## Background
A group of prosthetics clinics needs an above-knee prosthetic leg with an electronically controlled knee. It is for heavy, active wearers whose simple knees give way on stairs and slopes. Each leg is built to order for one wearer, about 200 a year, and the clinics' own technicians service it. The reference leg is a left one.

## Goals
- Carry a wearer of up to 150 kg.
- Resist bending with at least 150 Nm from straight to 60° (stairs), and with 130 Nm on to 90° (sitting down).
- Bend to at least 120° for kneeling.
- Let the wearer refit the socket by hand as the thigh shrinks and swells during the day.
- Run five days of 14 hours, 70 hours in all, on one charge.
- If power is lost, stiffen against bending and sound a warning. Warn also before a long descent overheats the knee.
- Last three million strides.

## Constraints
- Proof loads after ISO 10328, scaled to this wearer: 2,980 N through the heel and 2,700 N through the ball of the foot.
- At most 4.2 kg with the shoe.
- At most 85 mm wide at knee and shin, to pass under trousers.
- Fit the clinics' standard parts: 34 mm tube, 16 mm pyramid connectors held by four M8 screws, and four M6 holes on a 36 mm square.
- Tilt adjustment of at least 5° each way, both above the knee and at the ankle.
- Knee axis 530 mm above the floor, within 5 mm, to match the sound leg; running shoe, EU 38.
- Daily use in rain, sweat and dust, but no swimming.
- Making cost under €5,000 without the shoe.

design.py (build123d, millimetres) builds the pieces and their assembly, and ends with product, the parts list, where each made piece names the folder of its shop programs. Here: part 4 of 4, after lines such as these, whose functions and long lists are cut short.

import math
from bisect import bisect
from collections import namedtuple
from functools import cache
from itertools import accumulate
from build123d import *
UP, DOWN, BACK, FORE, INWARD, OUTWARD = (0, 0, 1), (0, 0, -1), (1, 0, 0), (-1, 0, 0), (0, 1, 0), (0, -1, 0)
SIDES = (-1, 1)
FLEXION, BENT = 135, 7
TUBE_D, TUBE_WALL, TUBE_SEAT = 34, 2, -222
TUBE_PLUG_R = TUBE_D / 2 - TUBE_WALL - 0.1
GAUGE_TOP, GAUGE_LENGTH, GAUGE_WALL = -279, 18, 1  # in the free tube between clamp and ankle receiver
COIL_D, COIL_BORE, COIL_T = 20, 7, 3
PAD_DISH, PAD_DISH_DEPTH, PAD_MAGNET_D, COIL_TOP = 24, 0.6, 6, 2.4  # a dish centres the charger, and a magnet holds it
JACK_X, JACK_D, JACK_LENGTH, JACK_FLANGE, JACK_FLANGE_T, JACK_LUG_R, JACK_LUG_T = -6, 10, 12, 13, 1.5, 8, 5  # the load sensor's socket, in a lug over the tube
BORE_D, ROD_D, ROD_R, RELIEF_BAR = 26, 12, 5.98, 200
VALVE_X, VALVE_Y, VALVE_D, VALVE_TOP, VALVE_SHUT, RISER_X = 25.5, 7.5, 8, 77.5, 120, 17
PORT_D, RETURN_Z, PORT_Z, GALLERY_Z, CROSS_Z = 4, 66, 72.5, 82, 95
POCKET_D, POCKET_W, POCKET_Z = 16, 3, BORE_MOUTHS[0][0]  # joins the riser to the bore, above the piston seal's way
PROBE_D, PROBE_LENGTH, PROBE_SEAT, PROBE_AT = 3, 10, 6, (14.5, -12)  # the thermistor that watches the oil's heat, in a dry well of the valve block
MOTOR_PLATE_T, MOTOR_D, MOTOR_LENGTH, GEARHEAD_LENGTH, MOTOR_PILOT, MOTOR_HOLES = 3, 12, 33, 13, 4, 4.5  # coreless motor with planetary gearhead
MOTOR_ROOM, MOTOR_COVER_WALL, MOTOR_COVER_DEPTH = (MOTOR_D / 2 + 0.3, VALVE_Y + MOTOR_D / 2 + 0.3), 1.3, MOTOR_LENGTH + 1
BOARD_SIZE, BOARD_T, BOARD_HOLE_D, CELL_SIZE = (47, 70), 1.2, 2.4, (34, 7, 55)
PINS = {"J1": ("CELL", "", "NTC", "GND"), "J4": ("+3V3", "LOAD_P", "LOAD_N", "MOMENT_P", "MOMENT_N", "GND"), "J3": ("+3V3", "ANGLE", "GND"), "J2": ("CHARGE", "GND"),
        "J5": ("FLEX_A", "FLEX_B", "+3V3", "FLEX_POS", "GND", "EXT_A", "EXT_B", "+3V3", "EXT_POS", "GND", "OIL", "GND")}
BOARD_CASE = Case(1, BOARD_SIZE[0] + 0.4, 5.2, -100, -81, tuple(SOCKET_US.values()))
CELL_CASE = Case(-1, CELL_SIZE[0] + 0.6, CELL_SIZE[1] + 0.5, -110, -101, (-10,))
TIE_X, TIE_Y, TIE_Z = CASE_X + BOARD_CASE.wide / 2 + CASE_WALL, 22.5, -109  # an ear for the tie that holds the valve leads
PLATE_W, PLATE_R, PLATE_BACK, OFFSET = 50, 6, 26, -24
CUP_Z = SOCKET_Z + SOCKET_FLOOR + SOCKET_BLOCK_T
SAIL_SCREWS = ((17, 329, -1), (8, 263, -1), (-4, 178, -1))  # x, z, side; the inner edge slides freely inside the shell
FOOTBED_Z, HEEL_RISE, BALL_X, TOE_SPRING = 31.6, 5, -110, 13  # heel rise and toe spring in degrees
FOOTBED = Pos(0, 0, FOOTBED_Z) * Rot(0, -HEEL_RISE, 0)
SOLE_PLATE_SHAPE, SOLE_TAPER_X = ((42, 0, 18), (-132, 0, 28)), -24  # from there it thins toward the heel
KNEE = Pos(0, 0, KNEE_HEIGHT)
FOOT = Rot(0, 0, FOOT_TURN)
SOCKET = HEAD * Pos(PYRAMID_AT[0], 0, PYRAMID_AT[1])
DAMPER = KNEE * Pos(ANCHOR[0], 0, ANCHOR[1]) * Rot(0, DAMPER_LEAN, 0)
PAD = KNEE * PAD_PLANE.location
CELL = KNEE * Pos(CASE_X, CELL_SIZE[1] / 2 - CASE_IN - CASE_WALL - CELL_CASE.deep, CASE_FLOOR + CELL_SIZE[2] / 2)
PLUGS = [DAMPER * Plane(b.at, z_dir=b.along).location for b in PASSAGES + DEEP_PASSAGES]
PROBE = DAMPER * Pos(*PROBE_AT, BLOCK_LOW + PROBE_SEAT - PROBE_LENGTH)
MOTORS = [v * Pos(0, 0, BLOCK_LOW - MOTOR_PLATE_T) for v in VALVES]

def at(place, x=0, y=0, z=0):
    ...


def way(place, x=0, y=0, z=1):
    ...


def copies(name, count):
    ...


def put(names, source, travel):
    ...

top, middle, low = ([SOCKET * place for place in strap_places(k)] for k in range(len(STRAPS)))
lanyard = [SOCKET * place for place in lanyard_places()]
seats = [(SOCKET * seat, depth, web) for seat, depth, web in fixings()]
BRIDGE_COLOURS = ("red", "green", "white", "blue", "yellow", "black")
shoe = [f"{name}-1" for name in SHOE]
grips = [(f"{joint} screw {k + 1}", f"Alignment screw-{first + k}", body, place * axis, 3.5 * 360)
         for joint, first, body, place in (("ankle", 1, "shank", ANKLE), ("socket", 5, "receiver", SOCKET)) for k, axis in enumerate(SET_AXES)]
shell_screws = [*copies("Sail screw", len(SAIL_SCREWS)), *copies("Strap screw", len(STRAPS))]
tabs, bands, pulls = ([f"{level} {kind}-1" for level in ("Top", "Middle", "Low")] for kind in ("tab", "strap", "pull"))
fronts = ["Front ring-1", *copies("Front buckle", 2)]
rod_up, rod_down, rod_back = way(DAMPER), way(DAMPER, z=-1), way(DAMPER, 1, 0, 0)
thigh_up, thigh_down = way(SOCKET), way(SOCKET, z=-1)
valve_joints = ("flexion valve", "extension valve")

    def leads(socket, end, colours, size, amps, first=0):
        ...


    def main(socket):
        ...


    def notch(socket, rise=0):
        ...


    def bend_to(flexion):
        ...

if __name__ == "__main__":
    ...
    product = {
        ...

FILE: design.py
        # Rails: the cell gives 3.7 V through a 1 A fuse; one regulator makes 3.3 V, 250 mA for logic and sensors, another 3 V, 1 A for the motors; the coil gives the charger 5 V, 0.5 A.
        # J1 cell and thermistor; J2 coil; J3 knee angle, to the processor; J4 force and moment bridges, each to its amplifier; J5 both motors (0.46 A stalled), on MOSFET bridges, with their position sensors.
        # J5 also takes the oil's thermistor: from 70 C the processor beeps every 5 seconds and drops the extra functions, and from 85 C it parks the valves at firm stance.
        # Every plug lies inside the sealed board case; the leads of the lacquered angle board and the potted coil are soldered.
        # There is no electric brake or stop button: if the cell runs low, or its fuse, protection or plug opens, the processor parks the valves at firm stance and beeps, from a 470 mF store on the board.
        "harnesses": [
            {"name": "Cell lead", "after": "Case screw-2",
             "ends": {"board": main("J1"), "cell": {"on": "Battery-1", "by": "lead", "at": at(CELL, CELL_CASE.notches[0], 0, CELL_SIZE[2] / 2), "out": UP, "row": BACK, "pitch": 1}},
             "holds": {"tape": {"by": "tape", "on": "Frame-1", "at": at(KNEE, -33.6, 0, -78), "along": INWARD}},
             "runs": [["cell", 65, at(KNEE, -4, -23, -92), at(KNEE, -24, -19, -80), "tape", 55, at(KNEE, -24, 18, -72), notch("J1", 5), "board"]],
             "wires": leads("J1", "cell", ("red", "white", "black"), "AWG28 PTFE", 0.6)},
            {"name": "Angle lead", "after": "Case screw-2",
             "ends": {"board": main("J3"), "sensor": {"board": "Angle board-1", "ref": "J1"}},
             "runs": [{"via": ["sensor", 65, at(KNEE, 0, 22.5, -45), notch("J3", 8), "board"], "cover": "twisted"}],
             "wires": leads("J3", "sensor", ("red", "yellow", "black"), "AWG30 PTFE", 0.01)},
            {"name": "Load lead", "after": "Case screw-2",
             "ends": {"board": {**main("J4"), "fitted_in_place": True}, "socket": {"on": "Pylon socket-1", "by": "lead", "at": at(KNEE, JACK_X, 0, TUBE_SEAT + JACK_LENGTH), "out": UP, "row": INWARD, "pitch": 0.6}},
             "holds": {name: {"by": "tape", "on": "Frame-1", "at": at(KNEE, *spot), "along": UP} for name, spot in (("low", (-21, 14, -190)), ("middle", (-25, 20.2, -145)), ("high", (-26.2, 20.8, -100)))},
             "runs": [{"via": ["socket", 36, at(KNEE, -14, 7, -204), "low", 48, "middle", 47, "high", 80, at(KNEE, -21, 24, -70), at(KNEE, -10, 24, -62), notch("J4", 8), "board"], "cover": "twisted"}],
             "wires": leads("J4", "socket", BRIDGE_COLOURS, "AWG32 PTFE", 0.01)},
            {"name": "Pylon lead", "after": "Load sensor-1",  # its loop lets the tube come 90 mm out, and there it is unplugged
             "ends": {"plug": {"on": "Pylon socket-1", "by": "push-pull 6", "at": at(KNEE, JACK_X, 0, TUBE_SEAT - JACK_FLANGE_T), "out": DOWN, "row": INWARD},
                      "sensor": {"on": "Load sensor-1", "by": "lead", "at": at(KNEE, TUBE_PLUG_R - GAUGE_WALL, 0, GAUGE_TOP - GAUGE_LENGTH), "out": DOWN, "row": INWARD, "pitch": 0.8}},
             "runs": [{"via": ["plug", 150, at(KNEE, -9, 0, -330), at(KNEE, 0, 0, -343), at(KNEE, 9, 0, -330), "sensor"], "cover": "twisted"}],
             "wires": [[net, f"plug.{k + 1}", f"sensor.{k + 1}", f"AWG30 PTFE {colour}", 0.01] for k, (net, colour) in enumerate(zip(PINS["J4"], BRIDGE_COLOURS))]},
            {"name": "Valve leads", "after": "Motor plate screw-2",
             "ends": {"board": {**main("J5"), "after": "Axle screw-1", "fitted_in_place": True},  # both leads pass the motor cover before their contacts go into the one housing
                      **{end: {"on": f"Valve motor-{k + 1}", "by": "lead", "at": at(MOTORS[k], z=-MOTOR_LENGTH), "out": rod_down, "row": INWARD, "pitch": 0.8} for k, end in enumerate(("flexion", "extension"))},
                      "probe": {"on": "Oil thermistor-1", "by": "lead", "at": at(PROBE), "out": rod_down, "row": INWARD, "pitch": 0.8}},
             "holds": {"tie": {"tie": "Damper base-1", "at": at(DAMPER, 15.4, 0, 1), "along": rod_down, "after": "Motor cover-1"},
                       "tape": {"by": "tape", "on": "Motor cover-1", "at": at(DAMPER, VALVE_X - MOTOR_ROOM[0] - MOTOR_COVER_WALL - 0.7, PROBE_AT[1], 35), "along": rod_down, "after": "Motor cover-1"},
                       "ear": {"tie": "Board case-1", "at": at(KNEE, TIE_X + 3.3, TIE_Y - 3.7, TIE_Z), "along": UP, "after": "Axle screw-1"}},
             "runs": [["flexion", 26, "tie"], ["extension", 26, "tie"], ["probe", 17, "tape", 40, "tie"],
                      {"via": ["tie", 125, at(KNEE, 19, 8, -201), at(KNEE, 27, 20, -188), at(KNEE, 35, 23.5, -160), "ear", 54, at(KNEE, 35, 27, -88), at(KNEE, 28, 28, -78), notch("J5", 1), "board"], "cover": "braid"}],
             "wires": [*(wire for k, end in enumerate(("flexion", "extension")) for wire in leads("J5", end, ("orange", "brown", "red", "yellow", "black"), "AWG32 flex", 0.46, 5 * k)),
                       *leads("J5", "probe", ("white", "black"), "AWG32 flex", 0.01, 10)]},
            {"name": "Coil lead", "after": "Cover screw-2",
             "ends": {"board": main("J2"), "coil": {"on": "Charging coil-1", "by": "lead", "at": at(PAD, 7, 0, COIL_TOP - COIL_T), "out": way(PAD, z=-1), "row": INWARD, "pitch": 2}},
             "holds": {"tape": {"by": "tape", "on": "Board case-1", "at": at(KNEE, TIE_X + 1, 24.5, -104), "along": UP}},
             "runs": [{"via": ["coil", 95, at(KNEE, 37, 17, -178), at(KNEE, 39, 22.5, -160), "tape", 58, at(KNEE, 30, 27.5, -92), at(KNEE, 21, 28, -80), at(KNEE, 16, 25, -73), notch("J2", 1), "board"], "cover": "twisted"}],
             "wires": leads("J2", "coil", ("red", "black"), "AWG30 silicone", 0.5)},
        ],
        "order": [
            put(shoe, UP, 50),
            {"group": "foot", "steps": [
                put("Foot connector-1", UP, 30), put("Pyramid dowel-1", UP, 15), put("Pyramid-1", UP, 35), put("Pyramid pin-1", way(FOOT, 0, 1, 0), 45),
                put(["Keel-1", "Sole plate-1"], way(FOOT, 1, 0, 0), 40), *(put(copies(name, 2), way(FOOT, 1, 0, 0), 30) for name in ("Keel washer", "Keel screw")),
                put(copies("Sole screw", 2), way(FOOT * FOOTBED, z=-1), 20), *(put(copies(name, 2), way(FOOT * FOOTBED), 15) for name in ("Sole washer", "Sole nut")), put("Heel wedge-1", way(FOOT, 0, 1, 0), 50),
                put("Sock-1", UP, 90), put("Foot shell-1", way(FOOT, -1, 0, -1), 200)]},
            put("@foot", way(FOOT, 1, 0, 1), 200),
            {"group": "cap", "steps": [put("Cylinder cap-1", rod_up, 20), put("Rod seal-1", rod_up, 15), put("Rod guide-1", rod_down, 15), put("Wiper-1", rod_up, 10), put("Cap seal-1", rod_down, 20)]},
            {"group": "rod", "steps": [
                put("Push rod-1", rod_up, 30), put("Rod eye-1", rod_up, 20), put("Bush-1", INWARD, 20), put("@cap", rod_down, 40),
                put("Piston-1", rod_down, 20), put("Piston seal-1", rod_down, 20), {"put": ["Glide ring-1"], "in_place": "opened"}]},  # the PTFE band is stretched over a cone, then sized with a sleeve
            {"group": "servos", "steps": [
                put("Motor plate-1", rod_up, 20), *(put([f"Valve motor-{k}", f"Motor shaft-{k}"], rod_down, 20) for k in (1, 2)), put(copies("Motor screw", 4), rod_up, 15),
                *(put(copies(name, 2), rod_up, 20) for name in ("Valve gland", "Rotor seal", "Shaft seal", "Thrust bearing", "Valve dog")),
                *(put(name, INWARD, 6) for name in copies("Rotor screw", 2)), put(copies("Valve rotor", 2), rod_up, 20)]},
            {"group": "reservoir", "steps": [put("Reservoir piston-1", rod_up, 20), put("Reservoir seal-1", rod_up, 15)]},
            {"group": "base", "steps": [put("Damper base-1", rod_down, 20), put("Base bush-1", OUTWARD, 20), put("Base bush-2", INWARD, 20), put("Lock ring-1", rod_up, 20)]},
            {"group": "damper", "steps": [
                put("Cylinder-1", rod_up, 20), put(["Check valve-1", "Rod relief valve-1"], rod_down, 45), put(copies("Plate dowel", 2), rod_down, 10), put(["Refill valve-1", "Relief valve-1"], rod_up, 75),
                *(put(f"Port plug-{k + 1}", way(place, z=-1), 35) for k, place in enumerate(PLUGS)),
                put("Oil thermistor-1", rod_down, 35), put("@rod", rod_up, 40), put("@servos", rod_down, 30), put(copies("Motor plate screw", 2), rod_down, 45), put("@reservoir", rod_down, 40),
                # It is filled under vacuum with the rod out and the reservoir piston held on a gauge; the base then tensions the spring against the shut-in oil.
                put("Fill washer-1", rod_back, 10), put("Fill screw-1", rod_back, 15), put("Extension spring-1", rod_down, 30), put("@base", rod_down, 40),
                put("Motor cover-1", rod_down, 40), put("Valve cover-1", rod_back, 30), put("Valve cover screw-1", rod_back, 15)]},
            {"group": "board", "steps": [put("Board case-1", UP, 20), put("Sound vent-1", OUTWARD, 10), put("Main board-1", UP, 85)]},
            {"group": "cell", "steps": [put("Cell case-1", UP, 20), put("Battery-1", UP, 65)]},
            {"group": "pylon", "steps": [put("Pylon-1", UP, 20), put("Load sensor-1", UP, 80), put("Ankle receiver-1", DOWN, 45)]},
            {"group": "pad", "steps": [put("Charging pad-1", way(PAD), 10), put(["Charging coil-1", "Pad magnet-1"], way(PAD, z=-1), 10)]},
            {"group": "head", "steps": [put("Knee head-1", thigh_up, 20), put("Pyramid dowel-2", thigh_up, 15), put("Pyramid-2", thigh_up, 35), put("Ring magnet-1", INWARD, 15)]},  # a gauge pin stands in the bore while the bond cures
            {"group": "knee", "steps": [
                put("Frame-1", UP, 20), put("Knee bush-1", INWARD, 15), put("Knee bush-2", OUTWARD, 15), put("Bumper-1", UP, 30), put("Pylon socket-1", DOWN, 60),
                {"put": ["Angle board-1"], "path": [[2, 0, 0], [0, -12, 0], [50, 0, 0]]}, put(copies("Angle board screw", 2), BACK, 45),
                *({"put": [group], "path": [[0, 0, 12], [0, -9 * case.side, 0], [0, 0, 48], [6, 0, 0], [0, 0, 150]]} for group, case in (("@cell", CELL_CASE), ("@board", BOARD_CASE))),
                put(copies("Case screw", 2), UP, 80), put("@pad", way(PAD), 20), put(copies("Cover screw", 2), way(PAD), 15),
                put("@pylon", DOWN, 50), put(copies("Clamp screw", 2), OUTWARD, 40),
                put("@damper", UP, 220), put("Pivot axle-1", OUTWARD, 70), put("Axle screw-1", INWARD, 20),
                *({"put": [lid], "path": [[0, 0, -66 - case.rim], [70, 0, 0]]} for lid, case in (("Cell lid-1", CELL_CASE), ("Board lid-1", BOARD_CASE))),
                put("@head", UP, 40), put("Knee shaft-1", OUTWARD, 80), put("Shaft screw-1", thigh_up, 40),
                put("Damper pin-1", OUTWARD, 50), put("Pin screw-1", OUTWARD, 30), put("Pin screw-2", INWARD, 30),
                put("Knee cover-1", UP, 30), put("Outer cap-1", OUTWARD, 15), put("Inner cap-1", INWARD, 15)]},
            put("@knee", UP, 30),
            *(put(name, way(place), 20) for _, name, _, place, _ in grips[:4]),
            {"group": "socket", "steps": [
                put("Socket shell-1", thigh_up, 20), put("Lanyard guide-1", OUTWARD, 20), *({"put": [name], "path": [way(SOCKET, z=60), way(SOCKET, 120, 0, 120)]} for name in ("Socket block-1", "Distal cup-1")),
                put("Offset plate-1", thigh_down, 20), *(put(copies(name, 2), thigh_down, 30) for name in ("Socket screw", "Stud washer", "Stud screw")),
                put("Four hole plate-1", thigh_down, 20), put(copies("Plate screw", 4), thigh_down, 35), put("Rotating receiver-1", thigh_down, 20), put("Pinch screw-1", OUTWARD, 25),
                {"group": "sail", "steps": [put("Sail-1", BACK, 20), put(["Sail band-1", "Sail hem-1"], way(SOCKET, 1, 0, -1), 100), put("Sail tab-1", way(SOCKET, 1, -1, 0), 20)]},
                put("@sail", way(SOCKET, 1, 0, 1), 100),
                *(put(f"Post nut-{k + 1}", way(seat, z=-1), 15) for k, (seat, _, _) in enumerate(seats)),
                *(put(name, way(seat), 15) for name, (seat, _, _) in zip(shell_screws, seats[:len(SAIL_SCREWS)])),
                *(put(name, way(place), 20) for name, place in zip([*copies("Strap loop", 4), *fronts], (top[1], middle[1], low[1], lanyard[1], top[3], middle[3], low[3]))),
                *({"put": [name], "in_place": "threaded"} for name in (*tabs, *bands, *pulls, "Chafe-1")),
                *(put(name, way(seat), 15) for name, (seat, _, _) in zip(shell_screws[len(SAIL_SCREWS):], seats[len(SAIL_SCREWS):])), put("Rivet-1", way(lanyard[2]), 15),
                {"group": "liner", "steps": [put("Liner-1", thigh_up, 20), put("Lanyard-1", thigh_down, 20), put("Liner screw-1", thigh_down, 15)]},
                put("@liner", way(SOCKET, 0.15, 0, 1), 300)]},  # the lanyard goes out through its slot and draws the liner in
            put("@socket", thigh_up, 30),
            *(put(name, way(place), 25) for _, name, _, place, _ in grips[4:]),
        ],
        "show": [{"move": {**bend_to(0), "flexion valve": 90}, "seconds": 0.4}, {"move": bend_to(18), "seconds": 0.5}, {"move": {**bend_to(0), "extension valve": 60}, "seconds": 0.5},
                 {"move": {**bend_to(62), "flexion valve": 0, "extension valve": 0}, "seconds": 0.7}, {"move": {**bend_to(0), "flexion valve": VALVE_SHUT, "extension valve": 40}, "seconds": 0.7},
                 {"move": {"flexion valve": 85}, "seconds": 0.2}, {"move": bend_to(95), "seconds": 1.8}, {"move": {**bend_to(BENT), "flexion valve": 0, "extension valve": 0}, "seconds": 1.5}],
        "stands": False,  # it is strapped to the wearer's thigh
        "tools": [{"on": "Socket block-1", "at": at(SOCKET, OFFSET, 0, CUP_Z), "payload_kg": 150}],
        "carries": [{"on": ["Socket block-1"], "newtons": 1470}],  # a wearer of 150 kg
        "spec": {"grams": 3700,
                 "volts": 3.7, "run_hours": 70,  # five days of 14 hours: 1500 mAh at about 21 mA
                 # At the relief pressure the damper brakes with 260 N m when straight, 275 at 30 degrees, 210 at 60, 150 at 75 and 70 at 90; the crank passes dead centre at 103, beyond sitting.
                 "loads": [{"in": "Cylinder-1", "bar": RELIEF_BAR},
                           # The proof forces of ISO 10328, scaled from level P6 to this wearer, on lines from the socket through the heel and through the ball of the foot
                           *({"on": "Socket block-1", "newtons": newtons, "at": at(SOCKET, OFFSET, 0, CUP_Z), "way": list((Vector(at(FOOT * FOOTBED, x)) - Vector(at(SOCKET, OFFSET, 0, CUP_Z))).normalized())}
                             for newtons, x in ((2980, SOLE_PLATE_SHAPE[0][0]), (2700, BALL_X))),
                           {"on": "Socket shell-1", "newtons": 500, "at": at(SOCKET, -66, -15, 275), "way": way(SOCKET, -1, 0, 0)}],  # the thigh's push for 150 N m at the knee
                 "flows": [{"of": "oil", "bar": RELIEF_BAR, "in": at(DAMPER, 14, s * VALVE_Y, z), "out": at(DAMPER, 12, 0, RETURN_Z), "bore": 2,
                            "open": {joint: 0}, "shut": {valve: VALVE_SHUT for valve in valve_joints}} for joint, s, z in zip(valve_joints, SIDES, (PORT_Z, POCKET_Z + POCKET_W / 2))]},
    }
